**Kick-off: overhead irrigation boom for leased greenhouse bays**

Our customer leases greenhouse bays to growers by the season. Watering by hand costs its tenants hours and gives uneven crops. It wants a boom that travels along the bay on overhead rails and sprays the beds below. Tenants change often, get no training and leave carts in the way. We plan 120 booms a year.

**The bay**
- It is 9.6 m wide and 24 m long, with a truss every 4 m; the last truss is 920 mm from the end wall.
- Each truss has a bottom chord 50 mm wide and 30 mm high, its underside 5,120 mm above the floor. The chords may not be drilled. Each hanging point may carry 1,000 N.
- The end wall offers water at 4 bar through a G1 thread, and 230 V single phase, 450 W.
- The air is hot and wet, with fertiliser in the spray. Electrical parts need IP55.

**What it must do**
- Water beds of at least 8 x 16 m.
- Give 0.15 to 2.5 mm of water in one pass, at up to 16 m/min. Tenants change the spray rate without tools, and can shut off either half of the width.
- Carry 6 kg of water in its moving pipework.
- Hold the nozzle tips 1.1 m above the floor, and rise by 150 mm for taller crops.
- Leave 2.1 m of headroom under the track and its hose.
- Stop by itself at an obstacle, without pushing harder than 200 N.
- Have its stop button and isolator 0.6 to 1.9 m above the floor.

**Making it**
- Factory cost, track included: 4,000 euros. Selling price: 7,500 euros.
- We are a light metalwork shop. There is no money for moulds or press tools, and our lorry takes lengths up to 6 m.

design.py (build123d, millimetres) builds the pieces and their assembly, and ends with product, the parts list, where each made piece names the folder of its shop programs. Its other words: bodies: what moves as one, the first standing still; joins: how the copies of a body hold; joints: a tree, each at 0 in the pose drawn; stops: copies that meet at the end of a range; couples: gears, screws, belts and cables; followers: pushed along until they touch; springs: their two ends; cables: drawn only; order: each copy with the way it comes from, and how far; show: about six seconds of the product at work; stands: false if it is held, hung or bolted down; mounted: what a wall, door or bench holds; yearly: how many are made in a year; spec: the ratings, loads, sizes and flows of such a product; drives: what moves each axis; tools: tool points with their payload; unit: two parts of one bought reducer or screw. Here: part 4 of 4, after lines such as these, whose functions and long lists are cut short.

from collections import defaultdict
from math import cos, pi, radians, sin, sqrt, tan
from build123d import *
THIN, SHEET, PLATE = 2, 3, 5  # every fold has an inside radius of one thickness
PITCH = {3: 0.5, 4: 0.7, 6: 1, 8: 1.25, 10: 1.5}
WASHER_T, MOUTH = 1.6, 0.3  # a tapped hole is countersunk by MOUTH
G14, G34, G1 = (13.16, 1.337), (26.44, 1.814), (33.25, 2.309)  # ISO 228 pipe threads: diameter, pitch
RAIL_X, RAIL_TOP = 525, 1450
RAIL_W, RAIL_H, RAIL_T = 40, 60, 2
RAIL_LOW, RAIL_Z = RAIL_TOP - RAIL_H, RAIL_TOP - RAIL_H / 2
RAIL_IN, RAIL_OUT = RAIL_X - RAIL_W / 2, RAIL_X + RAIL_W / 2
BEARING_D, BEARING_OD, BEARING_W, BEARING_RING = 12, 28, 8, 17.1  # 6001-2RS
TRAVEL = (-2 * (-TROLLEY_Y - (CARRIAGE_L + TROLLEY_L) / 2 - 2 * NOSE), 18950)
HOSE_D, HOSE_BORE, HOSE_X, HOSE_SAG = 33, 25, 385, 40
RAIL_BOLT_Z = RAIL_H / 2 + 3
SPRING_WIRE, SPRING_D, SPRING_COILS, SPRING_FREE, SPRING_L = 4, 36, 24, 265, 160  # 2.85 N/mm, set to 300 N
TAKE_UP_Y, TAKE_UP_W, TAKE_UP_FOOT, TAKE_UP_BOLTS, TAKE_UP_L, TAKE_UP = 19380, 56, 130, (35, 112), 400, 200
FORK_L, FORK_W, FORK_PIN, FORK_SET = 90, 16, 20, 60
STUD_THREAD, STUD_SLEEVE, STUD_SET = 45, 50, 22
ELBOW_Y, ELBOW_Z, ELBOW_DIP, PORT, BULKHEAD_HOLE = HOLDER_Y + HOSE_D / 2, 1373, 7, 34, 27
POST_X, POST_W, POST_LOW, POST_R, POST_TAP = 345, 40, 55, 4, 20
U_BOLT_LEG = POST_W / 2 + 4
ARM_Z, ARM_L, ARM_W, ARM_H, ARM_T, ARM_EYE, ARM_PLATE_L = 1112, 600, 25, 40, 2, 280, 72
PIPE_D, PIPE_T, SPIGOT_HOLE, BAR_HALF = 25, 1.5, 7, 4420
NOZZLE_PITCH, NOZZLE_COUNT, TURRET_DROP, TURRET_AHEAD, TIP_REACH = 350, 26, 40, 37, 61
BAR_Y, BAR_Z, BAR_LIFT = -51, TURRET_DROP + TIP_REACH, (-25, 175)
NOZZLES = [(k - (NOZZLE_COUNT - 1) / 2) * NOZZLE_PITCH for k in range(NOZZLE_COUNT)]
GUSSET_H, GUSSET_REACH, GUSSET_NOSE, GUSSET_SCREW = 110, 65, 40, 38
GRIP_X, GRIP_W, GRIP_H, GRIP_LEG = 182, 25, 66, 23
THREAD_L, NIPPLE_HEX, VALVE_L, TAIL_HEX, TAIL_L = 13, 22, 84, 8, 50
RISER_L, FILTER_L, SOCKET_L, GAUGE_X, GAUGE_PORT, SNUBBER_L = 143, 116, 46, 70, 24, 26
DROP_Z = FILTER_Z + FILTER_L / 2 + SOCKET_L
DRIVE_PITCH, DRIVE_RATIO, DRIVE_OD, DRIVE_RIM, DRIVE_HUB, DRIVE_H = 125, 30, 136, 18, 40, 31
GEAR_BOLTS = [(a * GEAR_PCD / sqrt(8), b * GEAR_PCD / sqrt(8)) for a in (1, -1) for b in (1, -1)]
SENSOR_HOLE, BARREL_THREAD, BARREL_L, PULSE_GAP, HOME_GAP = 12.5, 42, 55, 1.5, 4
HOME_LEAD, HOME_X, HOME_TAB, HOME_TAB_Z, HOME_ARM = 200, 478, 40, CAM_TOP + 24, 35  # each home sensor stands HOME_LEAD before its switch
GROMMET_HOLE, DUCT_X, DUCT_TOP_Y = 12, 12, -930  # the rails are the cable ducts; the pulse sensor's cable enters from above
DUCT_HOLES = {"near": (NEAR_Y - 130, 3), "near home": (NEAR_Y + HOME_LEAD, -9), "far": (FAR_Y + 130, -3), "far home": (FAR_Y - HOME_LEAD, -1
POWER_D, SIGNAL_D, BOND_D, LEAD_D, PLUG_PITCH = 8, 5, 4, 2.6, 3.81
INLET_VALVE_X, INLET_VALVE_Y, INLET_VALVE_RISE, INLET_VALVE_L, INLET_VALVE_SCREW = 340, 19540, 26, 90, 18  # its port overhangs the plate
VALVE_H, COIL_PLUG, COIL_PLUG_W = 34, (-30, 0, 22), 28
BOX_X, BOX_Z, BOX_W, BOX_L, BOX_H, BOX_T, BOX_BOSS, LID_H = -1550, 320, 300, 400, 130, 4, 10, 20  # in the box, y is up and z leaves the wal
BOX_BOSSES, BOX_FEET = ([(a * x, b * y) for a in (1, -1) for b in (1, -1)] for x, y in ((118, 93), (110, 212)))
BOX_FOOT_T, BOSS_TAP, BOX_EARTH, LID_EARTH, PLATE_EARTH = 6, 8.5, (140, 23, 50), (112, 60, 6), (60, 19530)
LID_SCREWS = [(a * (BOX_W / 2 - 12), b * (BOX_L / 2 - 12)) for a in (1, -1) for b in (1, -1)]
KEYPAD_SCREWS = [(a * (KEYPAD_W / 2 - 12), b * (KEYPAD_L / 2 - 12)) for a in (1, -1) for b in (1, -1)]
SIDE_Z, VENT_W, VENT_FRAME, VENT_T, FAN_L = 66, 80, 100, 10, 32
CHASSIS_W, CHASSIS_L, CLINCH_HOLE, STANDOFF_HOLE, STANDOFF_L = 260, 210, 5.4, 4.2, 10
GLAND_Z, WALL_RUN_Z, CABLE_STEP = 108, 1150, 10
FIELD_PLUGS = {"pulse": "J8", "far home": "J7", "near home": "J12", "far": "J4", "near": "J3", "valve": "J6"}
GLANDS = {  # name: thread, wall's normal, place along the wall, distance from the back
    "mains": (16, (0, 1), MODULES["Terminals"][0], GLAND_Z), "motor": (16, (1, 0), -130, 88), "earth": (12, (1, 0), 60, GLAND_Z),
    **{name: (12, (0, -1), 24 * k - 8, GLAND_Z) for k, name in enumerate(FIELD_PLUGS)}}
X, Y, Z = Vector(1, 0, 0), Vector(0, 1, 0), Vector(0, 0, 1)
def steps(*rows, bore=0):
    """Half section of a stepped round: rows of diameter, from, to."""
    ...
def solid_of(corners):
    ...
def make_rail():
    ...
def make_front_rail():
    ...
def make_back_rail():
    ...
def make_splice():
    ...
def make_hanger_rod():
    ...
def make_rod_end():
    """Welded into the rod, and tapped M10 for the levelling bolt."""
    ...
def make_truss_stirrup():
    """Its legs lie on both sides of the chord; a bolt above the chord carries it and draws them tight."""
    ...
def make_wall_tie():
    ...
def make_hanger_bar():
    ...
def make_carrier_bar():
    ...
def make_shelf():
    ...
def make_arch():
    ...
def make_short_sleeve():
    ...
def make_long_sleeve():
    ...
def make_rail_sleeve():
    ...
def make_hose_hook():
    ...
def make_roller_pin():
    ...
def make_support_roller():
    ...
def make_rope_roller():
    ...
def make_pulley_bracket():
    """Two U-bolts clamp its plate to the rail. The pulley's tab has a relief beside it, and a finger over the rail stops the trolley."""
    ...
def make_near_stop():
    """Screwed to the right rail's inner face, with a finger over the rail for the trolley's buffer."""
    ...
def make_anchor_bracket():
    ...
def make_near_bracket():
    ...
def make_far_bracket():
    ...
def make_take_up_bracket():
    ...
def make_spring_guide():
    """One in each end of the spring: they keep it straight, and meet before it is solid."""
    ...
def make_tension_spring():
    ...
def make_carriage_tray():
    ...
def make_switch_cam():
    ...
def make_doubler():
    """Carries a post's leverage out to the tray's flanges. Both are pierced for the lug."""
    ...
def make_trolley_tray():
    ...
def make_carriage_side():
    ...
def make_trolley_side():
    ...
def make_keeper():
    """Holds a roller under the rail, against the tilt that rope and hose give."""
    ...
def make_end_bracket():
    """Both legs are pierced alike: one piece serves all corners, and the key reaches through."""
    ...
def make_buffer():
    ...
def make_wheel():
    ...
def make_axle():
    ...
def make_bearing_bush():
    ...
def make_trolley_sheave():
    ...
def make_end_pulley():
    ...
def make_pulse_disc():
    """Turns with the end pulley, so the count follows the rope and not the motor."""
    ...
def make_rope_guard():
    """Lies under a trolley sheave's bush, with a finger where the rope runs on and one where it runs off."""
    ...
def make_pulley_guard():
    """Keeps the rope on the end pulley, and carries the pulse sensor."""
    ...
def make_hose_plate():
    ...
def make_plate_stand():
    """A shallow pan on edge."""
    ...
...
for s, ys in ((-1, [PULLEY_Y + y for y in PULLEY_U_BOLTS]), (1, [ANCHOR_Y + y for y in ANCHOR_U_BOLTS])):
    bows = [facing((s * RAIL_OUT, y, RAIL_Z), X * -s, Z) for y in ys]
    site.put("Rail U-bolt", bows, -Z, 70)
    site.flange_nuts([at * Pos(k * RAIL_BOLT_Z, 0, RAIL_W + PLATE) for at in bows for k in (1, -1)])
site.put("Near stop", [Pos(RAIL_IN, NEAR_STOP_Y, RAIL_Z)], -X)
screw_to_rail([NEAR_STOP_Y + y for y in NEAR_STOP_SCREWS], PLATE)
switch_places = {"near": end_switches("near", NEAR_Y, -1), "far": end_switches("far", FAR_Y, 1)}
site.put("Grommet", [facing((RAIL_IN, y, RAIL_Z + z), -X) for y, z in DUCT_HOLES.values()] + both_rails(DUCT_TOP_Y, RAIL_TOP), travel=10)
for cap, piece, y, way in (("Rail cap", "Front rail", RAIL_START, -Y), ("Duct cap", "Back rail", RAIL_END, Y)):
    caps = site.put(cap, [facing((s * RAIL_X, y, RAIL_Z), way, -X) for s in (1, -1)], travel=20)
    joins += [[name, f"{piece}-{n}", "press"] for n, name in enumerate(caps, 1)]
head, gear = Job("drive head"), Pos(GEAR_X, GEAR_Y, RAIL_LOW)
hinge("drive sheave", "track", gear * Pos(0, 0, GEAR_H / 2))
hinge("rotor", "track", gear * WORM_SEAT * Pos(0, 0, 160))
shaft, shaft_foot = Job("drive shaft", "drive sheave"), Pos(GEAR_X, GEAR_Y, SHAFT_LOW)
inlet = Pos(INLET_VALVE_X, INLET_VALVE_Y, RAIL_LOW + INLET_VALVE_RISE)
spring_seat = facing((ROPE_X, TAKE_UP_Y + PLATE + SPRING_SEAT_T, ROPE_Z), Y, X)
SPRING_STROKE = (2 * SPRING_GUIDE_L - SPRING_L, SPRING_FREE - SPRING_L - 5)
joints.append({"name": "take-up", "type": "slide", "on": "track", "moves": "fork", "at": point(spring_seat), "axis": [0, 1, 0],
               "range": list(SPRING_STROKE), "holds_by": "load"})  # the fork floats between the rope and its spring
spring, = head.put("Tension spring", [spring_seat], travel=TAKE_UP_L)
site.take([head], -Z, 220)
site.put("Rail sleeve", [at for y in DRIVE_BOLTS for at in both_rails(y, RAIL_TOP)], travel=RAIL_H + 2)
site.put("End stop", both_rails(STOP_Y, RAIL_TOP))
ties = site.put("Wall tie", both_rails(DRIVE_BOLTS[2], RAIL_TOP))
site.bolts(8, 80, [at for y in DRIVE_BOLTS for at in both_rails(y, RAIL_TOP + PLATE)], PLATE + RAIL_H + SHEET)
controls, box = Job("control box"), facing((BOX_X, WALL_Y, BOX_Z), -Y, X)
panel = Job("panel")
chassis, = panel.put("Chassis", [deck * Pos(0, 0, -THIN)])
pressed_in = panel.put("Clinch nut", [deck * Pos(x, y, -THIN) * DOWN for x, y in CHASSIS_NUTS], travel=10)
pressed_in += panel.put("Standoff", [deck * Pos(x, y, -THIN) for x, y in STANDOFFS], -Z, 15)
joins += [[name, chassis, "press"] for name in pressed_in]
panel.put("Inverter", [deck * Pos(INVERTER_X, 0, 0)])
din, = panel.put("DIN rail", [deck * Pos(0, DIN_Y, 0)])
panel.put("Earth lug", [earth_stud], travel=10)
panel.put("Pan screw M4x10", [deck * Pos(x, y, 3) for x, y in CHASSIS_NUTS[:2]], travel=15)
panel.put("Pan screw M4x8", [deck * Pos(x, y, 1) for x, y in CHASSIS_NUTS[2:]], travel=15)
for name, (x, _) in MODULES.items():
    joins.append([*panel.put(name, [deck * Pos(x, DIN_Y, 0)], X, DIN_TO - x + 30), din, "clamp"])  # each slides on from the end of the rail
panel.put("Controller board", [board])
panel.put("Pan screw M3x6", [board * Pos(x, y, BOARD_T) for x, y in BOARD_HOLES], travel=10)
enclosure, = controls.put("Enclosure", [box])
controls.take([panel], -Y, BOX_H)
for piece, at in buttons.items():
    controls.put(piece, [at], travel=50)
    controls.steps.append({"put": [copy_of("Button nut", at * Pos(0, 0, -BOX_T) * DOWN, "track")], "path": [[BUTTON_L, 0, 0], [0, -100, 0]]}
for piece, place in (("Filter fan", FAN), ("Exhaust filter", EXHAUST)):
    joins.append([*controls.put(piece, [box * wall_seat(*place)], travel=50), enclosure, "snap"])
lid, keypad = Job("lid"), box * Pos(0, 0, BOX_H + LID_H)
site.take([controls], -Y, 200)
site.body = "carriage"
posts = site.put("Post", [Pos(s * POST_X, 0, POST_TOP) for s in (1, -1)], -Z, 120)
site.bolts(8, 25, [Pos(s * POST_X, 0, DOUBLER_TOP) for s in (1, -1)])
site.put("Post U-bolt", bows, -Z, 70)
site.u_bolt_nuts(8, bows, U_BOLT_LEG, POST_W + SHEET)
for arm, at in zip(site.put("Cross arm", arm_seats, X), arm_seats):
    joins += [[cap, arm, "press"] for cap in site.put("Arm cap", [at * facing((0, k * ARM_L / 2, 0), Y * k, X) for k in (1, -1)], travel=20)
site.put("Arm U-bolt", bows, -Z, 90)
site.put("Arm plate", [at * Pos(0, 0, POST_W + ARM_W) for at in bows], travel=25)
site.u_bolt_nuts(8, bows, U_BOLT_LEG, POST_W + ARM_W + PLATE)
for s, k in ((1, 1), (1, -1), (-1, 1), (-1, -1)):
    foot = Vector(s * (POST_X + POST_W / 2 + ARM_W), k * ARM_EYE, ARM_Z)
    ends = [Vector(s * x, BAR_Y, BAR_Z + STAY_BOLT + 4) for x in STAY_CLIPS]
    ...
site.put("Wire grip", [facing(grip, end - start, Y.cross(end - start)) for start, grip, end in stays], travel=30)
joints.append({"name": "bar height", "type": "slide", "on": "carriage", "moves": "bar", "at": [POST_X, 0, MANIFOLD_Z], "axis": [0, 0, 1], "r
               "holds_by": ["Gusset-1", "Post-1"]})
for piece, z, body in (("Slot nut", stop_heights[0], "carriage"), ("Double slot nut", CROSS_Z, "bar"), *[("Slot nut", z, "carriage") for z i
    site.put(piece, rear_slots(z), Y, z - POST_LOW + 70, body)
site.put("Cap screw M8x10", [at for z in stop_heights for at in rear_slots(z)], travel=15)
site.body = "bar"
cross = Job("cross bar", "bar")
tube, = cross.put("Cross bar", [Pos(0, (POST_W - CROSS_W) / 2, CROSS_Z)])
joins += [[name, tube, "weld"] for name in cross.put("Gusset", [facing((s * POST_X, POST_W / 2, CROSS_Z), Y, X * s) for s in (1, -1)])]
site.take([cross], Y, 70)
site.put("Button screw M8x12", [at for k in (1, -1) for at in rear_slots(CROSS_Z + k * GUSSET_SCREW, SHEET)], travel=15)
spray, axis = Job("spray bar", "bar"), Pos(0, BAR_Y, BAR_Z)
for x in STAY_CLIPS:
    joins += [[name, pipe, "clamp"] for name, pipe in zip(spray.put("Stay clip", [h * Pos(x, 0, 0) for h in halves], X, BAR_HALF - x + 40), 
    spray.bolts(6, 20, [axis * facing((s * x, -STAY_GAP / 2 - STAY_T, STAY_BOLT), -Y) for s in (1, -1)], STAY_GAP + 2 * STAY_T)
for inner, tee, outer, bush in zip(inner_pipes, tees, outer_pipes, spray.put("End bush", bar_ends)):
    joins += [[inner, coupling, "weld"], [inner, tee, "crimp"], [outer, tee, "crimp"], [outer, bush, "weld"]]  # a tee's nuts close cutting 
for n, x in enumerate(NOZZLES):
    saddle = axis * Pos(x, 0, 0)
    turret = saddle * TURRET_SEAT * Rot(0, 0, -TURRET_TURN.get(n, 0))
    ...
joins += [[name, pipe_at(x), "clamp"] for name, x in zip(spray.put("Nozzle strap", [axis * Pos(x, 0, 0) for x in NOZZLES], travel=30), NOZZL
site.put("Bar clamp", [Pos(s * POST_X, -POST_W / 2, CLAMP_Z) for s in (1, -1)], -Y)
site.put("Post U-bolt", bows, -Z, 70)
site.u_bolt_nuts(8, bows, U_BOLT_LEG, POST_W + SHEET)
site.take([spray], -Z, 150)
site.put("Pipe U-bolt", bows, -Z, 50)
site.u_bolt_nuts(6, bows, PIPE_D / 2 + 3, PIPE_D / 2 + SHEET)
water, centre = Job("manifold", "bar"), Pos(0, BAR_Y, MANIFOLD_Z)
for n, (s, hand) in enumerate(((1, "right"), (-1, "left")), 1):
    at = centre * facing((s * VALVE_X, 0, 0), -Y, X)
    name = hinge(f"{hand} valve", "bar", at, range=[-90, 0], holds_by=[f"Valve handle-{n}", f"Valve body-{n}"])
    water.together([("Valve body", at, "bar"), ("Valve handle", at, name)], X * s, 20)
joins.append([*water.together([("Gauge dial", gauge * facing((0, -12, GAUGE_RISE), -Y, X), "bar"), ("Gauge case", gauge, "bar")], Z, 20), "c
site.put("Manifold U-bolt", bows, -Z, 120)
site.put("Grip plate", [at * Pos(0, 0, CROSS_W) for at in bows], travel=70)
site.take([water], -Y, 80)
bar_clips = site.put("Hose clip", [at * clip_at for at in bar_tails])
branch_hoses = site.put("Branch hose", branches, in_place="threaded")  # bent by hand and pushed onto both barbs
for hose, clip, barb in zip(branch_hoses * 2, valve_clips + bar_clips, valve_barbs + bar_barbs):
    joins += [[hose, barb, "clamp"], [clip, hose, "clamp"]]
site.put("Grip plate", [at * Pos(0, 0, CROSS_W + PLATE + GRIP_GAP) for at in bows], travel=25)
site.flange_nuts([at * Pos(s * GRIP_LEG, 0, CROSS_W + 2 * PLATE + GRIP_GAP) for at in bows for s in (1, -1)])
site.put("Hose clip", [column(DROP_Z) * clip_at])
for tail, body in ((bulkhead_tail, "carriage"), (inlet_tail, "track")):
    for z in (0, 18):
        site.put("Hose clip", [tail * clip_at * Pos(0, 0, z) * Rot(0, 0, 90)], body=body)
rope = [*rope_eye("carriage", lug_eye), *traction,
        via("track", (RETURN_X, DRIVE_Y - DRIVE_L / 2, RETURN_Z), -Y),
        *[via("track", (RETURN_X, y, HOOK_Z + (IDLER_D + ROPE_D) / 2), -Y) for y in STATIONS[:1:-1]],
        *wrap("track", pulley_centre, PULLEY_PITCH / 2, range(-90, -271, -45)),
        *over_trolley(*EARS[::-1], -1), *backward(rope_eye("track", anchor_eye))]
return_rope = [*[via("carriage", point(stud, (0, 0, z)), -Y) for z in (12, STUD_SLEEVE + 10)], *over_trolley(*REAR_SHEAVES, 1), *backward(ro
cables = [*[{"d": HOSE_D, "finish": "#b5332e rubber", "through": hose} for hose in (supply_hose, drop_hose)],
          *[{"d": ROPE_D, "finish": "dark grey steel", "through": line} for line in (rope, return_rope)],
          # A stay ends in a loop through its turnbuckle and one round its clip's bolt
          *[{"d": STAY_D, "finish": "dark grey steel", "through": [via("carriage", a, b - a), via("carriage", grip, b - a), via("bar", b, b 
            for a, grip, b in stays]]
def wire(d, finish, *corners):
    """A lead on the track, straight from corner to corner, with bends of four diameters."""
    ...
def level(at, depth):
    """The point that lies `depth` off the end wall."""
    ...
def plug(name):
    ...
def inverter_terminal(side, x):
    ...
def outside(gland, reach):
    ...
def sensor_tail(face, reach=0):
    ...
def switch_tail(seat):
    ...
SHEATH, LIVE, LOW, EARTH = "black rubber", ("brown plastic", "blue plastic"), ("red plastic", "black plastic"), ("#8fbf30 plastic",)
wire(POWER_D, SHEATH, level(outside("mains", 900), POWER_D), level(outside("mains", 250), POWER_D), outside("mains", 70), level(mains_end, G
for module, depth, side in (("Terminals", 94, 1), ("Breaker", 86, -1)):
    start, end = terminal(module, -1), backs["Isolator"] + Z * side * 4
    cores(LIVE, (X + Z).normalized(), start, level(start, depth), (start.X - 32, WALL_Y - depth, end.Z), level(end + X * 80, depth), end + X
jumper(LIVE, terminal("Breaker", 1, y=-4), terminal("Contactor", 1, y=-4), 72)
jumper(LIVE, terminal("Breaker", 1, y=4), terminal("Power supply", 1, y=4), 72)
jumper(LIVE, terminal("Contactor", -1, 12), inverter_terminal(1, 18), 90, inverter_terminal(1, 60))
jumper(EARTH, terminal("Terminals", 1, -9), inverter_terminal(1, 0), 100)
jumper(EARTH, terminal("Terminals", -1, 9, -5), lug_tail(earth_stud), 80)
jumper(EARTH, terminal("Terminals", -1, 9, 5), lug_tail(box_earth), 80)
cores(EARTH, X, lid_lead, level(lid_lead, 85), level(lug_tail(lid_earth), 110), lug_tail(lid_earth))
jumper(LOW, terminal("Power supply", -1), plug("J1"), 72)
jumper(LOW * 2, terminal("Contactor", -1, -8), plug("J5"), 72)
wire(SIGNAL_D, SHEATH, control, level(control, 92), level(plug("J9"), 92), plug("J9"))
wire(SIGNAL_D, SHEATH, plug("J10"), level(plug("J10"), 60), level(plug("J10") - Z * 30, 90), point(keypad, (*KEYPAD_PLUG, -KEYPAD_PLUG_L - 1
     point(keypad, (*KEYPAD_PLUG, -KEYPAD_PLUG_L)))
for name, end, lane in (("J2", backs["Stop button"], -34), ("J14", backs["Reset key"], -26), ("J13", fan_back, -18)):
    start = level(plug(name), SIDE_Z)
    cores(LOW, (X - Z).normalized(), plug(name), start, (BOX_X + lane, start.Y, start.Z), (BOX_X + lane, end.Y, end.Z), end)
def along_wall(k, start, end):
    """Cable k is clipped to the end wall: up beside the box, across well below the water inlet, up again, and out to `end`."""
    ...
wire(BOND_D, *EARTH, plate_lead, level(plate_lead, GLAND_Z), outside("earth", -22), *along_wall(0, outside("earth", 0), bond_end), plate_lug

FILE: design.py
motor_start, motor_box = inverter_terminal(-1, -18), Vector(point(gear * WORM_SEAT * MOTOR_GLAND, (0, 0, -10)))
motor_out = outside("motor", 0)
wire(POWER_D, SHEATH, motor_start, *[(motor_start.X, motor_out.Y, z) for z in (motor_start.Z - 22, motor_out.Z)], *along_wall(1, motor_out, motor_box))


def signal(gland, *corners):
    """From a plug of the board through its gland and a drip loop, along the wall, and on by these corners."""
    k, start = list(FIELD_PLUGS)[::-1].index(gland), plug(FIELD_PLUGS[gland])
    loop = outside(gland, 50 + k * CABLE_STEP)
    wire(SIGNAL_D, SHEATH, start, level(start, GLAND_Z), outside(gland, -30), loop, *along_wall(k + 2, loop, Vector(corners[0])), *corners[1:])


coil_plug = Vector(point(inlet * Pos(0, 0, VALVE_H), COIL_PLUG)) - X * COIL_PLUG_W / 2
signal("valve", coil_plug - X * 100, coil_plug)
for end, (seat, face) in switch_places.items():
    (y, z), tail = DUCT_HOLES[end], switch_tail(seat)
    signal(end, (RAIL_X + DUCT_X, y, RAIL_Z + z), (RAIL_IN - 30, y, RAIL_Z + z), tail + Z * 28, tail)
    (y, z), tail = DUCT_HOLES[f"{end} home"], sensor_tail(face)
    signal(f"{end} home", (RAIL_X + DUCT_X, y, RAIL_Z + z), (HOME_X, y, RAIL_Z + z), tail)
signal("pulse", (DUCT_X - RAIL_X, DUCT_TOP_Y + 200, RAIL_Z), (-RAIL_X, DUCT_TOP_Y, RAIL_Z), (-RAIL_X, DUCT_TOP_Y, RAIL_TOP + 35),
       sensor_tail(pulse_face, 24), sensor_tail(pulse_face))


def copies(piece, shape):
    return [at * shape for at in places[piece]]


if __name__ == "__main__":
    assembly = Compound(children=[
        *copies("Front rail", make_front_rail()),  # Front rail
        *copies("Rail", make_rail()),  # Rail
        *copies("Back rail", make_back_rail()),  # Back rail
        *copies("Splice", make_splice()),  # Splice
        *copies("Hanger rod", make_hanger_rod()),  # Hanger rod
        *copies("Rod end", make_rod_end()),  # Rod end
        *copies("Truss stirrup", make_truss_stirrup()),  # Truss stirrup
        *copies("Wall tie", make_wall_tie()),  # Wall tie
        *copies("Hanger bar", make_hanger_bar()),  # Hanger bar
        *copies("Carrier bar", make_carrier_bar()),  # Carrier bar
        *copies("Shelf", make_shelf()),  # Shelf
        *copies("Arch", make_arch()),  # Arch
        *copies("Short sleeve", make_short_sleeve()),  # Short sleeve
        *copies("Long sleeve", make_long_sleeve()),  # Long sleeve
        *copies("Rail sleeve", make_rail_sleeve()),  # Rail sleeve
        *copies("Hose hook", make_hose_hook()),  # Hose hook
        *copies("Roller pin", make_roller_pin()),  # Roller pin
        *copies("Support roller", make_support_roller()),  # Support roller
        *copies("Rope roller", make_rope_roller()),  # Rope roller
        *copies("Pulley bracket", make_pulley_bracket()),  # Pulley bracket
        *copies("Near stop", make_near_stop()),  # Near stop
        *copies("Anchor bracket", make_anchor_bracket()),  # Anchor bracket
        *copies("Near bracket", make_near_bracket()),  # Near bracket
        *copies("Far bracket", make_far_bracket()),  # Far bracket
        *copies("Tension spring", make_tension_spring()),  # Tension spring
        *copies("Spring guide", make_spring_guide()),  # Spring guide
        *copies("Take-up bracket", make_take_up_bracket()),  # Take-up bracket
        *copies("Carriage tray", make_carriage_tray()),  # Carriage tray
        *copies("Switch cam", make_switch_cam()),  # Switch cam
        *copies("Doubler", make_doubler()),  # Doubler
        *copies("Trolley tray", make_trolley_tray()),  # Trolley tray
        *copies("Carriage side", make_carriage_side()),  # Carriage side
        *copies("Trolley side", make_trolley_side()),  # Trolley side
        *copies("Keeper", make_keeper()),  # Keeper
        *copies("End bracket", make_end_bracket()),  # End bracket
        *copies("Buffer", make_buffer()),  # Buffer
        *copies("Wheel", make_wheel()),  # Wheel
        *copies("Axle", make_axle()),  # Axle
        *copies("Bearing bush", make_bearing_bush()),  # Bearing bush
        *copies("Trolley sheave", make_trolley_sheave()),  # Trolley sheave
        *copies("End pulley", make_end_pulley()),  # End pulley
        *copies("Pulse disc", make_pulse_disc()),  # Pulse disc
        *copies("Pulley guard", make_pulley_guard()),  # Pulley guard
        *copies("Rope guard", make_rope_guard()),  # Rope guard
        *copies("Hose plate", make_hose_plate()),  # Hose plate
        *copies("Plate stand", make_plate_stand()),  # Plate stand
        *copies("Spindle", make_spindle()),  # Spindle
        *copies("Spool", make_spool()),  # Spool
        *copies("Guard roller", make_guard_roller()),  # Guard roller
        *copies("Draw lug", make_draw_lug()),  # Draw lug
        *copies("Hose holder", make_hose_holder()),  # Hose holder
        *copies("Post", make_post()),  # Post
        *copies("Post bracket", make_post_bracket()),  # Post bracket
        *copies("Cross arm", make_cross_arm()),  # Cross arm
        *copies("Arm plate", make_arm_plate()),  # Arm plate
        *copies("Cross bar", make_cross_bar()),  # Cross bar
        *copies("Gusset", make_gusset()),  # Gusset
        *copies("Grip plate", make_grip_plate()),  # Grip plate
        *copies("Bar clamp", make_bar_clamp()),  # Bar clamp
        *copies("Inner pipe", make_inner_pipe()),  # Inner pipe
        *copies("Outer pipe", make_outer_pipe()),  # Outer pipe
        *copies("Coupling", make_coupling()),  # Coupling
        *copies("End bush", make_end_bush()),  # End bush
        *copies("Stay clip", make_stay_clip()),  # Stay clip
        *copies("Drive plate", make_drive_plate()),  # Drive plate
        *copies("Sheave guard", make_sheave_guard()),  # Sheave guard
        *copies("Drive shaft", make_drive_shaft()),  # Drive shaft
        *copies("Drive sheave", make_drive_sheave()),  # Drive sheave
        *copies("End washer", make_end_washer()),  # End washer
        *copies("End stop", make_end_stop()),  # End stop
        *copies("Chassis", make_chassis()),  # Chassis
        *copies("Controller board", make_controller_board()),  # Controller board
        *copies("Bolt M6x12", make_bolt(6, 12)),  # Bolt M6x12
        *copies("Bolt M6x16", make_bolt(6, 16)),  # Bolt M6x16
        *copies("Bolt M6x25", make_bolt(6, 25)),  # Bolt M6x25
        *copies("Bolt M6x20", make_bolt(6, 20)),  # Bolt M6x20
        *copies("Bolt M8x20", make_bolt(8, 20)),  # Bolt M8x20
        *copies("Bolt M8x25", make_bolt(8, 25)),  # Bolt M8x25
        *copies("Bolt M8x30", make_bolt(8, 30)),  # Bolt M8x30
        *copies("Bolt M8x40", make_bolt(8, 40)),  # Bolt M8x40
        *copies("Bolt M8x45", make_bolt(8, 45)),  # Bolt M8x45
        *copies("Bolt M8x60", make_bolt(8, 60)),  # Bolt M8x60
        *copies("Bolt M8x70", make_bolt(8, 70)),  # Bolt M8x70
        *copies("Bolt M8x80", make_bolt(8, 80)),  # Bolt M8x80
        *copies("Bolt M8x90", make_bolt(8, 90)),  # Bolt M8x90
        *copies("Bolt M10x20", make_bolt(10, 20)),  # Bolt M10x20
        *copies("Bolt M10x100", make_bolt(10, 100)),  # Bolt M10x100
        *copies("Button screw M8x12", make_screw(8, 12, 14, 4.4, 5)),  # Button screw M8x12
        *copies("Button screw M8x16", make_screw(8, 16, 14, 4.4, 5)),  # Button screw M8x16
        *copies("Button screw M8x40", make_screw(8, 40, 14, 4.4, 5)),  # Button screw M8x40
        *copies("Cap screw M6x16", make_screw(6, 16, 10, 6, 5)),  # Cap screw M6x16
        *copies("Cap screw M8x10", make_screw(8, 10, 13, 8, 6)),  # Cap screw M8x10
        *copies("Pan screw M3x6", make_screw(3, 6, 5.6, 2.4)),  # Pan screw M3x6
        *copies("Pan screw M4x8", make_screw(4, 8, 8, 3.1)),  # Pan screw M4x8
        *copies("Pan screw M4x10", make_screw(4, 10, 8, 3.1)),  # Pan screw M4x10
        *copies("Pan screw M4x16", make_screw(4, 16, 8, 3.1)),  # Pan screw M4x16
        *copies("Pan screw M4x30", make_screw(4, 30, 8, 3.1)),  # Pan screw M4x30
        *copies("Pan screw M4x40", make_screw(4, 40, 8, 3.1)),  # Pan screw M4x40
        *copies("Tapping screw", make_screw(5.5, 16, 10.4, 4.5)),  # Tapping screw
        *copies("Lock nut M4", make_nut(4, 7, 3.2, 5)),  # Lock nut M4
        *copies("Lock nut M6", make_nut(6, 10, 5.2, 7)),  # Lock nut M6
        *copies("Lock nut M8", make_nut(8, 13, 6.8, 9.2)),  # Lock nut M8
        *copies("Nut M10", make_nut(10, 16, 8.4)),  # Nut M10
        *copies("Sensor nut", make_nut(12, 18, 6)),  # Sensor nut
        *copies("Washer M8", make_ring(16, 8.4, WASHER_T)),  # Washer M8
        *copies("E-clip", make_e_clip()),  # E-clip
        *copies("Bearing inner", make_bearing_ring(BEARING_RING, BEARING_D)),  # Bearing inner
        *copies("Bearing outer", make_bearing_ring(BEARING_OD, BEARING_RING + 0.4)),  # Bearing outer
        *copies("Circlip", make_circlip()),  # Circlip
        *copies("Flange bolt M6x35", flanged(make_bolt(6, 35))),  # Flange bolt M6x35
        *copies("Flange bolt M6x55", flanged(make_bolt(6, 55))),  # Flange bolt M6x55
        *copies("Flange nut M6", flanged(make_nut(6, 10, 6))),  # Flange nut M6
        *copies("Clinch nut", solid_of(steps((CLINCH_HOLE, -0.9, 0), (7.9, 0, 2), bore=4))),  # Clinch nut
        *copies("Standoff", make_ring(STANDOFF_HOLE, 3, STANDOFF_L)),  # Standoff
        *copies("Gland M12", make_gland(12, 16.7, 22, 6.5)),  # Gland M12
        *copies("Gland M16", make_gland(16, 21.2, 25, 9)),  # Gland M16
        *copies("Rail U-bolt", make_square_u_bolt(6, RAIL_H, 56)),  # Rail U-bolt
        *copies("Post U-bolt", make_square_u_bolt(8, POST_W, 56)),  # Post U-bolt
        *copies("Arm U-bolt", make_square_u_bolt(8, POST_W, 85)),  # Arm U-bolt
        *copies("Manifold U-bolt", make_square_u_bolt(6, 2 * GRIP_LEG - 6, 102)),  # Manifold U-bolt
        *copies("Pipe U-bolt", make_round_u_bolt(PIPE_D, 25)),  # Pipe U-bolt
        *copies("Hose U-bolt", make_round_u_bolt(HOSE_D, 30)),  # Hose U-bolt
        *copies("Fork bolt", make_fork_bolt(FORK_L)),  # Fork bolt
        *copies("Take-up bolt", make_fork_bolt(TAKE_UP_L)),  # Take-up bolt
        *copies("Swage stud", make_swage_stud()),  # Swage stud
        *copies("Thimble", make_thimble()),  # Thimble
        *copies("Wire grip", make_wire_grip()),  # Wire grip
        *copies("Stay eye bolt", make_eye_bolt(6, 35)),  # Stay eye bolt
        *copies("Slot nut", make_slot_nut(22, [0])),  # Slot nut
        *copies("Double slot nut", make_slot_nut(98, [GUSSET_SCREW, -GUSSET_SCREW])),  # Double slot nut
        *copies("Rail cap", make_tube_cap(RAIL_W, RAIL_H, RAIL_T)),  # Rail cap
        *copies("Duct cap", make_duct_cap()),  # Duct cap
        *copies("Arm cap", make_tube_cap(ARM_W, ARM_H, ARM_T)),  # Arm cap
        *copies("Turnbuckle", make_turnbuckle()),  # Turnbuckle
        *copies("Rope clip", make_rope_clip()),  # Rope clip
        *copies("Key 6x6x22", make_key(22)),  # Key 6x6x22
        *copies("Key 6x6x45", make_key(45)),  # Key 6x6x45
        *copies("Centre tee", make_centre_tee()),  # Centre tee
        *copies("Gauge tee", make_gauge_tee()),  # Gauge tee
        *copies("Elbow", make_elbow()),  # Elbow
        *copies("Inlet tee", make_inlet_tee()),  # Inlet tee
        *copies("Nipple", make_nipple()),  # Nipple
        *copies("Riser", make_riser()),  # Riser
        *copies("Socket", make_socket()),  # Socket
        *copies("Hose tail", make_hose_tail(G34, 30)),  # Hose tail
        *copies("Bulkhead hose tail", make_hose_tail(G34, 30, THREAD_L + PLATE)),  # Bulkhead hose tail
        *copies("Inlet hose tail", make_hose_tail(G1, 36)),  # Inlet hose tail
        *copies("Hose clip", make_hose_clip()),  # Hose clip
        *copies("Branch hose", make_branch_hose()),  # Branch hose
        *copies("Valve body", make_valve_body()),  # Valve body
        *copies("Valve handle", make_valve_handle()),  # Valve handle
        *copies("Filter", make_filter()),  # Filter
        *copies("Gauge elbow", make_gauge_elbow()),  # Gauge elbow
        *copies("Snubber", make_snubber()),  # Snubber
        *copies("Gauge case", make_gauge_case()),  # Gauge case
        *copies("Gauge dial", make_gauge_dial()),  # Gauge dial
        *copies("Flush plug", make_flush_plug()),  # Flush plug
        *copies("Nozzle body", make_nozzle_body()),  # Nozzle body
        *copies("Nozzle strap", make_nozzle_strap()),  # Nozzle strap
        *copies("Nozzle turret", make_nozzle_turret()),  # Nozzle turret
        *copies("Red tip", make_tip()),  # Red tip
        *copies("Blue tip", make_tip()),  # Blue tip
        *copies("Green tip", make_tip()),  # Green tip
        *copies("Inlet valve", make_inlet_valve()),  # Inlet valve
        *copies("Valve coil", make_valve_coil()),  # Valve coil
        *copies("Gear case", make_gear_case()),  # Gear case
        *copies("Worm wheel", make_worm_wheel()),  # Worm wheel
        *copies("Motor", make_motor()),  # Motor
        *copies("Rotor", make_rotor()),  # Rotor
        *copies("Limit switch", make_limit_switch()),  # Limit switch
        *copies("Switch lever", make_switch_lever()),  # Switch lever
        *copies("Home sensor", make_sensor()),  # Home sensor
        *copies("Pulse sensor", make_sensor()),  # Pulse sensor
        *copies("Grommet", make_grommet()),  # Grommet
        *copies("Edge trim", make_edge_trim()),  # Edge trim
        *copies("Enclosure", make_enclosure()),  # Enclosure
        *copies("Lid", make_lid()),  # Lid
        *copies("Stop button", make_stop_button()),  # Stop button
        *copies("Reset key", make_reset_key()),  # Reset key
        *copies("Isolator", make_isolator()),  # Isolator
        *copies("Keypad", make_keypad()),  # Keypad
        *copies("Filter fan", make_vent(FAN_L)),  # Filter fan
        *copies("Exhaust filter", make_vent(VENT_T)),  # Exhaust filter
        *copies("Button nut", make_nut(22, 27, 6)),  # Button nut
        *copies("Earth lug", make_earth_lug()),  # Earth lug
        *copies("Inverter", make_inverter()),  # Inverter
        *copies("DIN rail", make_din_rail()),  # DIN rail
        *copies("Power supply", make_module("Power supply")),  # Power supply
        *copies("Contactor", make_module("Contactor")),  # Contactor
        *copies("Breaker", make_module("Breaker")),  # Breaker
        *copies("Terminals", make_module("Terminals")),  # Terminals
    ])


def thread(size, start, end, male=False, at=Location()):
    """A thread along the z of a place: a metric size, or a pair of diameter and pitch."""
    d, pitch = size if isinstance(size, tuple) else (size, PITCH[size])
    return {"male": male, "d": d, "pitch": pitch, "from": point(at, (0, 0, start)), "to": point(at, (0, 0, end))}


def legs(d, leg, length):
    return [thread(d, length, length - 25, True, Pos(s * leg, 0, 0)) for s in (1, -1)]


def ports(size, length, *ways):
    return [thread(size, length, length - THREAD_L - 2, at=way) for way in ways]


def unit(name, material, finish, grams, threads=(), **more):
    return {"bought": name, "material": material, "finish": finish, "grams": grams, **({"threads": threads} if threads else {}), **more}


STEEL, STAINLESS, BRASS = ("mild steel S235", "zinc steel"), ("stainless steel 304", "stainless steel"), ("brass CW617N", "brass")
BLACK, GREY, CAST = ("PA6-GF30", "black plastic"), ("PC V0", "light grey plastic"), ("aluminium A380", "light grey paint")
BEARING = "sealed ball bearing 6001-2RS, 12 x 28 x 8"
NOZZLE = "triple nozzle body for 25 mm pipe with clamp, detent, 0.7 bar check valve and 110 degree fan tips of 45, 90 and 136 L/h"
GEARMOTOR = "worm gearbox 040, 30:1, with three-phase motor 71 B14, 230 V 370 W 1400 rpm, fast-acting spring brake 4 N m, IP55"
BALL_VALVE, GAUGE = "ball valve G3/4 female, 10 bar", "pressure gauge 60 mm, 0 to 6 bar, G1/4"
SOLENOID, LIMIT = "solenoid valve G1, normally closed, 24 V 8 W, IP65 with plug", "roller-lever limit switch EN 50047, normally closed, 24 V 2 A, IP67"
ENCLOSURE = "die-cast aluminium enclosure 300 x 400 x 150 with feet and sealed lid, IP66"
SENSOR_THREAD, BUTTON_THREAD = [thread((12, 1), 0, -BARREL_THREAD, True)], [thread((22, 1.5), -14, 0, True)]

product = {
    "name": "Twin-rail greenhouse irrigation boom",
    "yearly": 120,
    "pieces": {
        "Front rail": {"folder": "front_rail", "material": "mild steel S235", "finish": "zinc steel"},
        "Rail": {"folder": "rail", "material": "mild steel S235", "finish": "zinc steel"},
        "Back rail": {"folder": "back_rail", "material": "mild steel S235", "finish": "zinc steel"},
        "Splice": {"folder": "splice", "material": "mild steel S235", "finish": "zinc steel"},
        "Hanger rod": {"folder": "hanger_rod", "material": "mild steel S235", "finish": "zinc steel"},
        "Rod end": {"folder": "rod_end", "material": "mild steel S235", "finish": "zinc steel"},
        "Truss stirrup": {"folder": "truss_stirrup", "material": "galvanised steel DX51D", "finish": "zinc steel"},
        "Wall tie": {"folder": "wall_tie", "material": "mild steel S235", "finish": "zinc steel"},
        "Hanger bar": {"folder": "hanger_bar", "material": "mild steel S235", "finish": "zinc steel"},
        "Carrier bar": {"folder": "carrier_bar", "material": "mild steel S235", "finish": "zinc steel"},
        "Shelf": {"folder": "shelf", "material": "mild steel S235", "finish": "zinc steel"},
        "Arch": {"folder": "arch", "material": "mild steel S235", "finish": "zinc steel"},
        "Short sleeve": {"folder": "short_sleeve", "material": "stainless steel 304", "finish": "stainless steel"},
        "Long sleeve": {"folder": "long_sleeve", "material": "stainless steel 304", "finish": "stainless steel"},
        "Rail sleeve": {"folder": "rail_sleeve", "material": "stainless steel 304", "finish": "stainless steel"},
        "Hose hook": {"folder": "hose_hook", "material": "mild steel S235", "finish": "zinc steel"},
        "Roller pin": {"folder": "roller_pin", "material": "mild steel S235", "finish": "zinc steel"},
        "Support roller": {"folder": "support_roller", "material": "acetal (POM)", "finish": "black plastic"},
        "Rope roller": {"folder": "rope_roller", "material": "acetal (POM)", "finish": "black plastic"},
        "Pulley bracket": {"folder": "pulley_bracket", "material": "mild steel S235", "finish": "zinc steel"},
        "Near stop": {"folder": "near_stop", "material": "mild steel S235", "finish": "zinc steel"},
        "Anchor bracket": {"folder": "anchor_bracket", "material": "mild steel S235", "finish": "zinc steel"},
        "Near bracket": {"folder": "near_bracket", "material": "galvanised steel DX51D", "finish": "zinc steel"},
        "Far bracket": {"folder": "far_bracket", "material": "galvanised steel DX51D", "finish": "zinc steel"},
        "Tension spring": {"folder": "tension_spring", "material": "stainless steel 304", "finish": "stainless steel"},
        "Spring guide": {"folder": "spring_guide", "material": "acetal (POM)", "finish": "black plastic"},
        "Take-up bracket": {"folder": "take_up_bracket", "material": "mild steel S235", "finish": "zinc steel"},
        "Carriage tray": {"folder": "carriage_tray", "material": "galvanised steel DX51D", "finish": "zinc steel"},
        "Switch cam": {"folder": "switch_cam", "material": "galvanised steel DX51D", "finish": "zinc steel"},
        "Doubler": {"folder": "doubler", "material": "mild steel S235", "finish": "zinc steel"},
        "Trolley tray": {"folder": "trolley_tray", "material": "galvanised steel DX51D", "finish": "zinc steel"},
        "Carriage side": {"folder": "carriage_side", "material": "galvanised steel DX51D", "finish": "zinc steel"},
        "Trolley side": {"folder": "trolley_side", "material": "galvanised steel DX51D", "finish": "zinc steel"},
        "Keeper": {"folder": "keeper", "material": "galvanised steel DX51D", "finish": "zinc steel"},
        "End bracket": {"folder": "end_bracket", "material": "galvanised steel DX51D", "finish": "zinc steel"},
        "Buffer": {"folder": "buffer", "material": "rubber EPDM", "finish": "black rubber"},
        "Wheel": {"folder": "wheel", "material": "acetal (POM)", "finish": "black plastic"},
        "Axle": {"folder": "axle", "material": "free-cutting steel 11SMnPb30", "finish": "zinc steel"},
        "Bearing bush": {"folder": "bearing_bush", "material": "stainless steel 303", "finish": "stainless steel"},

        "Trolley sheave": {"folder": "trolley_sheave", "material": "acetal (POM)", "finish": "black plastic"},
        "End pulley": {"folder": "end_pulley", "material": "phenolic laminate", "finish": "#5a3d38 plastic"},
        "Pulse disc": {"folder": "pulse_disc", "material": "galvanised steel DX51D", "finish": "zinc steel"},
        "Pulley guard": {"folder": "pulley_guard", "material": "galvanised steel DX51D", "finish": "zinc steel"},
        "Rope guard": {"folder": "rope_guard", "material": "galvanised steel DX51D", "finish": "zinc steel"},
        "Hose plate": {"folder": "hose_plate", "material": "galvanised steel DX51D", "finish": "zinc steel"},
        "Plate stand": {"folder": "plate_stand", "material": "galvanised steel DX51D", "finish": "zinc steel"},
        "Spindle": {"folder": "spindle", "material": "stainless steel 303", "finish": "stainless steel"},
        "Spool": {"folder": "spool", "material": "acetal (POM)", "finish": "black plastic"},
        "Guard roller": {"folder": "guard_roller", "material": "acetal (POM)", "finish": "black plastic"},
        "Draw lug": {"folder": "draw_lug", "material": "mild steel S235", "finish": "zinc steel"},
        "Hose holder": {"folder": "hose_holder", "material": "galvanised steel DX51D", "finish": "zinc steel"},
        "Post": {"folder": "post", "material": "aluminium 6063-T6", "finish": "aluminium"},
        "Post bracket": {"folder": "post_bracket", "material": "galvanised steel DX51D", "finish": "zinc steel"},
        "Cross arm": {"folder": "cross_arm", "material": "mild steel S235", "finish": "zinc steel"},
        "Arm plate": {"folder": "arm_plate", "material": "mild steel S235", "finish": "zinc steel"},
        "Cross bar": {"folder": "cross_bar", "material": "mild steel S235", "finish": "zinc steel"},
        "Gusset": {"folder": "gusset", "material": "mild steel S235", "finish": "zinc steel"},
        "Grip plate": {"folder": "grip_plate", "material": "mild steel S235", "finish": "zinc steel"},
        "Bar clamp": {"folder": "bar_clamp", "material": "galvanised steel DX51D", "finish": "zinc steel"},
        "Inner pipe": {"folder": "inner_pipe", "material": "stainless steel 304", "finish": "stainless steel"},
        "Outer pipe": {"folder": "outer_pipe", "material": "stainless steel 304", "finish": "stainless steel"},
        "Coupling": {"folder": "coupling", "material": "stainless steel 304", "finish": "stainless steel"},
        "End bush": {"folder": "end_bush", "material": "stainless steel 304", "finish": "stainless steel"},
        "Drive plate": {"folder": "drive_plate", "material": "galvanised steel DX51D", "finish": "zinc steel"},
        "Sheave guard": {"folder": "sheave_guard", "material": "galvanised steel DX51D", "finish": "zinc steel"},
        "Drive shaft": {"folder": "drive_shaft", "material": "steel C45", "finish": "zinc steel"},
        "Drive sheave": {"folder": "drive_sheave", "material": "steel C45", "finish": "zinc steel"},
        "End washer": {"folder": "end_washer", "material": "mild steel S235", "finish": "zinc steel"},
        "End stop": {"folder": "end_stop", "material": "mild steel S235", "finish": "zinc steel"},
        "Chassis": {"folder": "chassis", "material": "galvanised steel DX51D", "finish": "zinc steel"},
        "Controller board": {"folder": "controller_board", "material": "FR4", "finish": "green plastic"},
        "Bolt M6x12": {"bought": "ISO4017 M6x12"},
        "Bolt M6x16": {"bought": "ISO4017 M6x16"},
        "Bolt M6x25": {"bought": "ISO4017 M6x25"},
        "Bolt M6x20": {"bought": "ISO4017 M6x20"},
        "Bolt M8x20": {"bought": "ISO4017 M8x20"},
        "Bolt M8x25": {"bought": "ISO4017 M8x25"},
        "Bolt M8x30": {"bought": "ISO4017 M8x30"},
        "Bolt M8x40": {"bought": "ISO4017 M8x40"},
        "Bolt M8x45": {"bought": "ISO4017 M8x45"},
        "Bolt M8x60": {"bought": "ISO4017 M8x60"},
        "Bolt M8x70": {"bought": "ISO4017 M8x70"},
        "Bolt M8x80": {"bought": "ISO4017 M8x80"},
        "Bolt M8x90": {"bought": "ISO4017 M8x90"},
        "Bolt M10x20": {"bought": "ISO4017 M10x20"},
        "Bolt M10x100": {"bought": "ISO4017 M10x100"},
        "Button screw M8x12": {"bought": "ISO7380 M8x12", "finish": "zinc steel"},
        "Button screw M8x16": {"bought": "ISO7380 M8x16", "finish": "zinc steel"},
        "Button screw M8x40": {"bought": "ISO7380 M8x40", "finish": "zinc steel"},
        "Cap screw M6x16": {"bought": "ISO4762 M6x16", "finish": "zinc steel"},
        "Cap screw M8x10": {"bought": "ISO4762 M8x10", "finish": "zinc steel"},
        "Pan screw M3x6": {"bought": "ISO7045 M3x6"},
        "Pan screw M4x8": {"bought": "ISO7045 M4x8"},
        "Pan screw M4x10": {"bought": "ISO7045 M4x10"},
        "Pan screw M4x16": {"bought": "ISO7045 M4x16"},
        "Pan screw M4x30": {"bought": "ISO7045 M4x30"},
        "Pan screw M4x40": {"bought": "ISO7045 M4x40"},
        "Tapping screw": {"bought": "TAPPING 5.5x16"},
        "Lock nut M4": {"bought": "ISO10511 M4"},
        "Lock nut M6": {"bought": "ISO7040 M6"},
        "Lock nut M8": {"bought": "ISO7040 M8"},
        "Nut M10": {"bought": "ISO4032 M10"},
        "Sensor nut": {"bought": "ISO4035 M12x1"},
        "Washer M8": {"bought": "ISO7089 M8"},
        "E-clip": {"bought": "DIN6799 6", "finish": "stainless steel"},
        "Bearing inner": unit(BEARING, "bearing steel 100Cr6", "steel", 7),
        "Bearing outer": unit(BEARING, "bearing steel 100Cr6", "steel", 15),
        "Clinch nut": {"bought": "CLINCH M4"},
        "Standoff": {"bought": "STANDOFF M3x10"},
        "Gland M12": {"bought": "GLAND M12"},
        "Gland M16": {"bought": "GLAND M16"},
        "Circlip": unit("circlip DIN 472 28 x 1.2", *STAINLESS, 2, flexible=True),
        "Flange bolt M6x35": unit("hexagon flange bolt DIN 6921 M6 x 35", *STEEL, 11, [thread(6, -35, -17, True)]),
        "Flange bolt M6x55": unit("hexagon flange bolt DIN 6921 M6 x 55", *STEEL, 15, [thread(6, -55, -37, True)]),
        "Flange nut M6": unit("serrated flange nut DIN 6923 M6", *STEEL, 3, [thread(6, 0, 6)]),
        "Rail U-bolt": unit("square U-bolt M6 60 x 56", *STEEL, 39, legs(6, RAIL_BOLT_Z, 56)),
        "Post U-bolt": unit("square U-bolt M8 40 x 56", *STEEL, 62, legs(8, U_BOLT_LEG, 56)),
        "Arm U-bolt": unit("square U-bolt M8 40 x 85", *STEEL, 85, legs(8, U_BOLT_LEG, 85)),
        "Manifold U-bolt": unit("square U-bolt M6 40 x 102", *STEEL, 55, legs(6, GRIP_LEG, 102)),
        "Pipe U-bolt": unit("U-bolt M6 for 25 mm pipe", *STAINLESS, 22, legs(6, PIPE_D / 2 + 3, 25)),
        "Hose U-bolt": unit("U-bolt M6 for 33 mm pipe", *STEEL, 27, legs(6, HOSE_D / 2 + 3, 30)),
        "Fork bolt": unit("fork-end bolt M8 x 90", *STEEL, 68, [thread(8, -FORK_L, -5, True)]),
        "Take-up bolt": unit("fork-end bolt M8 x 400", *STEEL, 170, [thread(8, -TAKE_UP_L, -5, True)]),
        "Swage stud": unit("swage stud M8 for 4 mm wire rope", *STAINLESS, 32, [thread(8, -STUD_THREAD, 0, True)]),
        "Thimble": unit("wire rope thimble DIN 6899, 17 mm eye", *STEEL, 10),
        "Wire grip": unit("adjustable wire grip for 2.5 mm rope", *STAINLESS, 12),
        "Stay eye bolt": unit("eye bolt M6 x 35", *STEEL, 21, [thread(6, -35, -2, True)]),
        "Slot nut": unit("T-slot nut M8 for slot 8", *STEEL, 14, [thread(8, -0.5, -10.5)]),
        "Double slot nut": unit("T-slot nut 2 x M8 at 76 for slot 8", *STEEL, 70, [thread(8, -0.5, -10.5, at=Pos(0, s * GUSSET_SCREW, 0)) for s in (1, -1)]),
        "Rail cap": unit("tube plug 60 x 40", "LDPE", "light grey plastic", 10),
        "Duct cap": unit("tube plug 60 x 40 with cable grommet", "LDPE", "light grey plastic", 10),
        "Arm cap": unit("tube plug 40 x 25", "LDPE", "light grey plastic", 4),
        "Turnbuckle": unit("turnbuckle M6, jaw and eye", *STAINLESS, 90),
        "Stay clip": unit("pipe clip DIN 3016, 25 x 30 mm", *STAINLESS, 45),
        "Rope clip": unit("wire rope clip DIN 741, 4 mm", *STEEL, 14),
        "Key 6x6x22": unit("parallel key DIN 6885 A 6x6x22", "steel C45", "steel", 6),
        "Key 6x6x45": unit("parallel key DIN 6885 A 6x6x45", "steel C45", "steel", 12),
        "Centre tee": unit("tee G3/4 female", *STAINLESS, 190, ports(G34, PORT, EAST, WEST, UP)),
        "Gauge tee": unit("reducing tee G3/4 x G1/4 female", *STAINLESS, 170, ports(G34, PORT, UP, DOWN) + ports(G14, GAUGE_PORT, WEST)),
        "Elbow": unit("elbow G3/4 female", *STAINLESS, 150, ports(G34, PORT, UP, Rot(90, 0, 0))),
        "Inlet tee": unit("compression tee 25 x G3/4 female x 25", *STAINLESS, 200, ports(G34, PORT, UP)),
        "Nipple": unit("hexagon nipple G3/4", *STAINLESS, 100, [thread(G34, -THREAD_L, 0, True), thread(G34, NIPPLE_HEX + THREAD_L, NIPPLE_HEX, True)]),
        "Riser": unit("barrel nipple G3/4 x 170", *STAINLESS, 300, [thread(G34, -THREAD_L, 0, True), thread(G34, RISER_L + THREAD_L, RISER_L, True)]),
        "Socket": unit("socket G3/4 female", *STAINLESS, 120, [thread(G34, 0, THREAD_L + 2), *ports(G34, SOCKET_L, UP)]),
        "Hose tail": unit("hose tail G3/4 x 25", *STAINLESS, 110, [thread(G34, -THREAD_L, 0, True)]),
        "Bulkhead hose tail": unit("long-thread hose tail G3/4 x 25", *STAINLESS, 120, [thread(G34, -THREAD_L - PLATE, 0, True)]),
        "Inlet hose tail": unit("hose tail G1 x 25", *STAINLESS, 160, [thread(G1, -THREAD_L, 0, True)]),
        "Hose clip": unit("worm-drive hose clip 25 to 40 mm", *STAINLESS, 18),
        "Branch hose": unit("reinforced water hose 25 x 33, 10 bar", "rubber EPDM", "#b5332e rubber", 330, tube=HOSE_D),
        "Valve body": unit(BALL_VALVE, *BLACK, 90, ports(G34, VALVE_L / 2, EAST, WEST)),
        "Valve handle": unit(BALL_VALVE, "PP", "#d0202a plastic", 30),
        "Filter": unit("Y filter G3/4, 150 mesh, 8 bar", *BLACK, 320, [thread(G34, FILTER_L / 2 + THREAD_L, FILTER_L / 2, True, way) for way in (UP, DOWN)]),
        "Gauge elbow": unit("long street elbow G1/4", *STAINLESS, 80, [thread(G14, GAUGE_X - GAUGE_PORT + 10, GAUGE_X - GAUGE_PORT, True, EAST), *ports(G14, GAUGE_PORT, UP)]),
        "Snubber": unit("gauge snubber G1/4", *BRASS, 55, [thread(G14, -10, 0, True), thread(G14, SNUBBER_L, SNUBBER_L - 12)]),
        "Gauge case": unit(GAUGE, *STAINLESS, 130, [thread(G14, -10, 0, True)]),
        "Gauge dial": unit(GAUGE, "aluminium 5052-H32", "white paint", 10),
        "Flush plug": unit("hexagon plug G1/4", *STAINLESS, 22, [thread(G14, -10, 0, True)]),
        "Nozzle body": unit(NOZZLE, *BLACK, 62),
        "Nozzle strap": unit(NOZZLE, *BLACK, 16),
        "Nozzle turret": unit(NOZZLE, *BLACK, 34),
        "Red tip": unit(NOZZLE, "acetal (POM)", "#b82838 plastic", 7),
        "Blue tip": unit(NOZZLE, "acetal (POM)", "#2c4a96 plastic", 7),
        "Green tip": unit(NOZZLE, "acetal (POM)", "#46a582 plastic", 7),
        "Inlet valve": unit(SOLENOID, *BRASS, 850, ports(G1, INLET_VALVE_L / 2, Rot(90, 0, 0), Rot(-90, 0, 0))
                            + [thread(6, 0, 11, at=Pos(0, s * INLET_VALVE_SCREW, -INLET_VALVE_RISE)) for s in (1, -1)]),
        "Valve coil": unit(SOLENOID, *BLACK, 180),
        "Gear case": unit(GEARMOTOR, "aluminium A380", "silver paint", 1700, [thread(6, 0, 12, at=Pos(x, y, 0)) for x, y in GEAR_BOLTS]),
        "Worm wheel": unit(GEARMOTOR, "steel C45", "steel", 600),
        "Motor": unit(GEARMOTOR, "aluminium A380", "silver paint", 5900, [thread((16, 1.5), 0, -10, at=MOTOR_GLAND)]),
        "Rotor": unit(GEARMOTOR, "steel C45", "steel", 1700),
        "Limit switch": unit(LIMIT, *BLACK, 85),
        "Switch lever": unit(LIMIT, *STEEL, 20),
        "Home sensor": unit("inductive sensor M12, 8 mm, PNP, 24 V, IP67", *STAINLESS, 30, SENSOR_THREAD),
        "Pulse sensor": unit("two-channel Hall gear-tooth sensor M12, PNP, 24 V, IP67", *STAINLESS, 30, SENSOR_THREAD),
        "Grommet": unit("rubber grommet for a 12 mm hole", "rubber EPDM", "black rubber", 1),
        "Edge trim": unit("rubber edge trim for 3 mm sheet", "rubber EPDM", "black rubber", 22),
        "Enclosure": unit(ENCLOSURE, *CAST, 3700, [thread(4, BOX_H, BOX_H - 14, at=Pos(x, y, 0)) for x, y in LID_SCREWS]
                          + [thread(4, 0, -BOSS_TAP, at=Pos(at)) for at in [(x, y, BOX_BOSS) for x, y in BOX_BOSSES] + [BOX_EARTH]]
                          + [thread((d, 1.5), 0, -BOX_T, at=wall_seat(*place)) for d, *place in GLANDS.values()]),
        "Lid": unit(ENCLOSURE, *CAST, 1550, [thread(4, 0, BOSS_TAP, at=Pos(LID_EARTH))]),
        "Stop button": unit("emergency stop button 22 mm, normally closed, 24 V 3 A, IP65", "PA6 V0", "#d0202a plastic", 70, BUTTON_THREAD),
        "Reset key": unit("key switch 22 mm, spring return, normally open, 24 V 3 A, IP65", "PA6 V0", "black plastic", 70, BUTTON_THREAD),
        "Isolator": unit("lockable two-pole isolator switch for a 22 mm hole, 230 V 12 A, IP65", "PA6 V0", "#e0b020 plastic", 150, BUTTON_THREAD),
        "Keypad": unit("keypad with display and gasket, RS-485, 24 V 2 W, IP65", "PC V0", "black plastic", 450,
                       [thread(4, 0, BOSS_TAP, at=Pos(x, y, 0)) for x, y in KEYPAD_SCREWS]),
        "Filter fan": unit("clip-in filter fan 80 x 80, 25 m3/h, 24 V 2 W, IP55", *GREY, 160),
        "Exhaust filter": unit("clip-in exhaust filter 80 x 80, IP55", *GREY, 70),
        "Button nut": unit("panel nut M22 x 1.5", *BLACK, 3, [thread((22, 1.5), 0, 6)]),
        "Earth lug": unit("crimp ring terminal M4 for the earth wire", "copper", "tin", 1),
        "Inverter": unit("frequency inverter with safe torque off, 230 V single phase in, 3 A out, 400 W", "PC-ABS V0", "dark grey plastic", 900),
        "DIN rail": unit("top-hat rail EN 60715 35 x 7.5 x 140", *STEEL, 48),
        "Power supply": unit("clip-on power supply 230 V to 24 V 1.5 A", *GREY, 130),
        "Contactor": unit("clip-on contactor 230 V 9 A with auxiliary contact, coil 24 V 3 W", *GREY, 230),
        "Breaker": unit("clip-on circuit breaker 230 V C6 A with earth-leakage trip (RCBO, 30 mA, type F)", *GREY, 110),
        "Terminals": unit("clip-on terminal block L, N and earth, 230 V 24 A", *GREY, 60),
    },
    "bodies": dict(bodies),
    "joins": joins,
    "joints": joints,
    "stops": [
        {"joint": "travel", "at": TRAVEL[1], "between": ["Buffer-1", "End stop-1"]},
        {"joint": "travel", "at": TRAVEL[0], "between": ["Buffer-2", "Buffer-5"]},
        {"joint": "travel", "at": TRAVEL[0], "between": ["Buffer-6", "Near stop-1"]},
        {"joint": "travel", "at": TRAVEL[0], "between": ["Buffer-7", "Pulley bracket-1"]},
        {"joint": "take-up", "at": SPRING_STROKE[0], "between": ["Spring guide-2", "Spring guide-1"]},
        {"joint": "bar height", "at": BAR_LIFT[0], "between": ["Post U-bolt-3", "Cap screw M8x10-5"]},
        {"joint": "bar height", "at": BAR_LIFT[1], "between": ["Gusset-1", "Cap screw M8x10-1"]},
        {"joint": "bar height", "at": BAR_LIFT[0], "between": ["Gusset-1", "Cap screw M8x10-3"]}],
    "couples": [
        {"follows": "trolley", "drive": "travel", "ratio": 0.5, "cable": True},  # it hangs in a bight of each rope
        {"follows": "drive sheave", "drive": "travel", "ratio": 360 / (pi * DRIVE_PITCH), "cable": True},  # the sheave drives the rope, by friction
        {"follows": "rotor", "drive": "drive sheave", "ratio": DRIVE_RATIO, "unit": True, "between": ["Rotor-1", "Worm wheel-1"]},
        *couples],
    "followers": followers,
    "springs": [{"copy": spring, "from": ["track", point(spring_seat)], "to": ["fork", point(spring_seat, (0, 0, SPRING_L))]}],
    "drives": [{"joint": "travel", "by": ["Motor-1", "Rotor-1"], "rated": 220, "peak": 600, "speed": 267, "brake": True}],
    "tools": [{"on": "Coupling-1", "at": [0, BAR_Y, BAR_Z], "payload_kg": 6}],
    "cables": cables,
    "order": site.steps,
    "show": [
        {"move": {"bar height": 120, "right valve": -90, "left valve": -90}, "seconds": 0.8},
        {"move": {f"turret {n + 1}": 120 for n in range(NOZZLE_COUNT)}, "seconds": 0.8},
        {"move": {"right valve": 0, "left valve": 0}, "seconds": 0.4},
        {"move": {"travel": 2400}, "seconds": 2.2, "steady": True},
        {"move": {"travel": 0}, "seconds": 2.2, "steady": True},
        {"move": {"bar height": 0}, "seconds": 0.6}],
    "stands": False,
    "mounted": [*stirrups, *ties, enclosure],
    "spec": {
        "grams": 287000,
        "volts": 230, "watts": 450, "ip": 55,
        "mates": [["Inlet valve-1", "G1"]],
        "flows": [{"of": "water", "bar": 4, "in": [0, BAR_Y, DROP_Z - 25], "out": [s * (NOZZLES[15] - 50), BAR_Y, BAR_Z],
                   "open": {valve: 0}, "shut": {valve: -90}, "bore": 15} for s, valve in ((1, "right valve"), (-1, "left valve"))]},
}
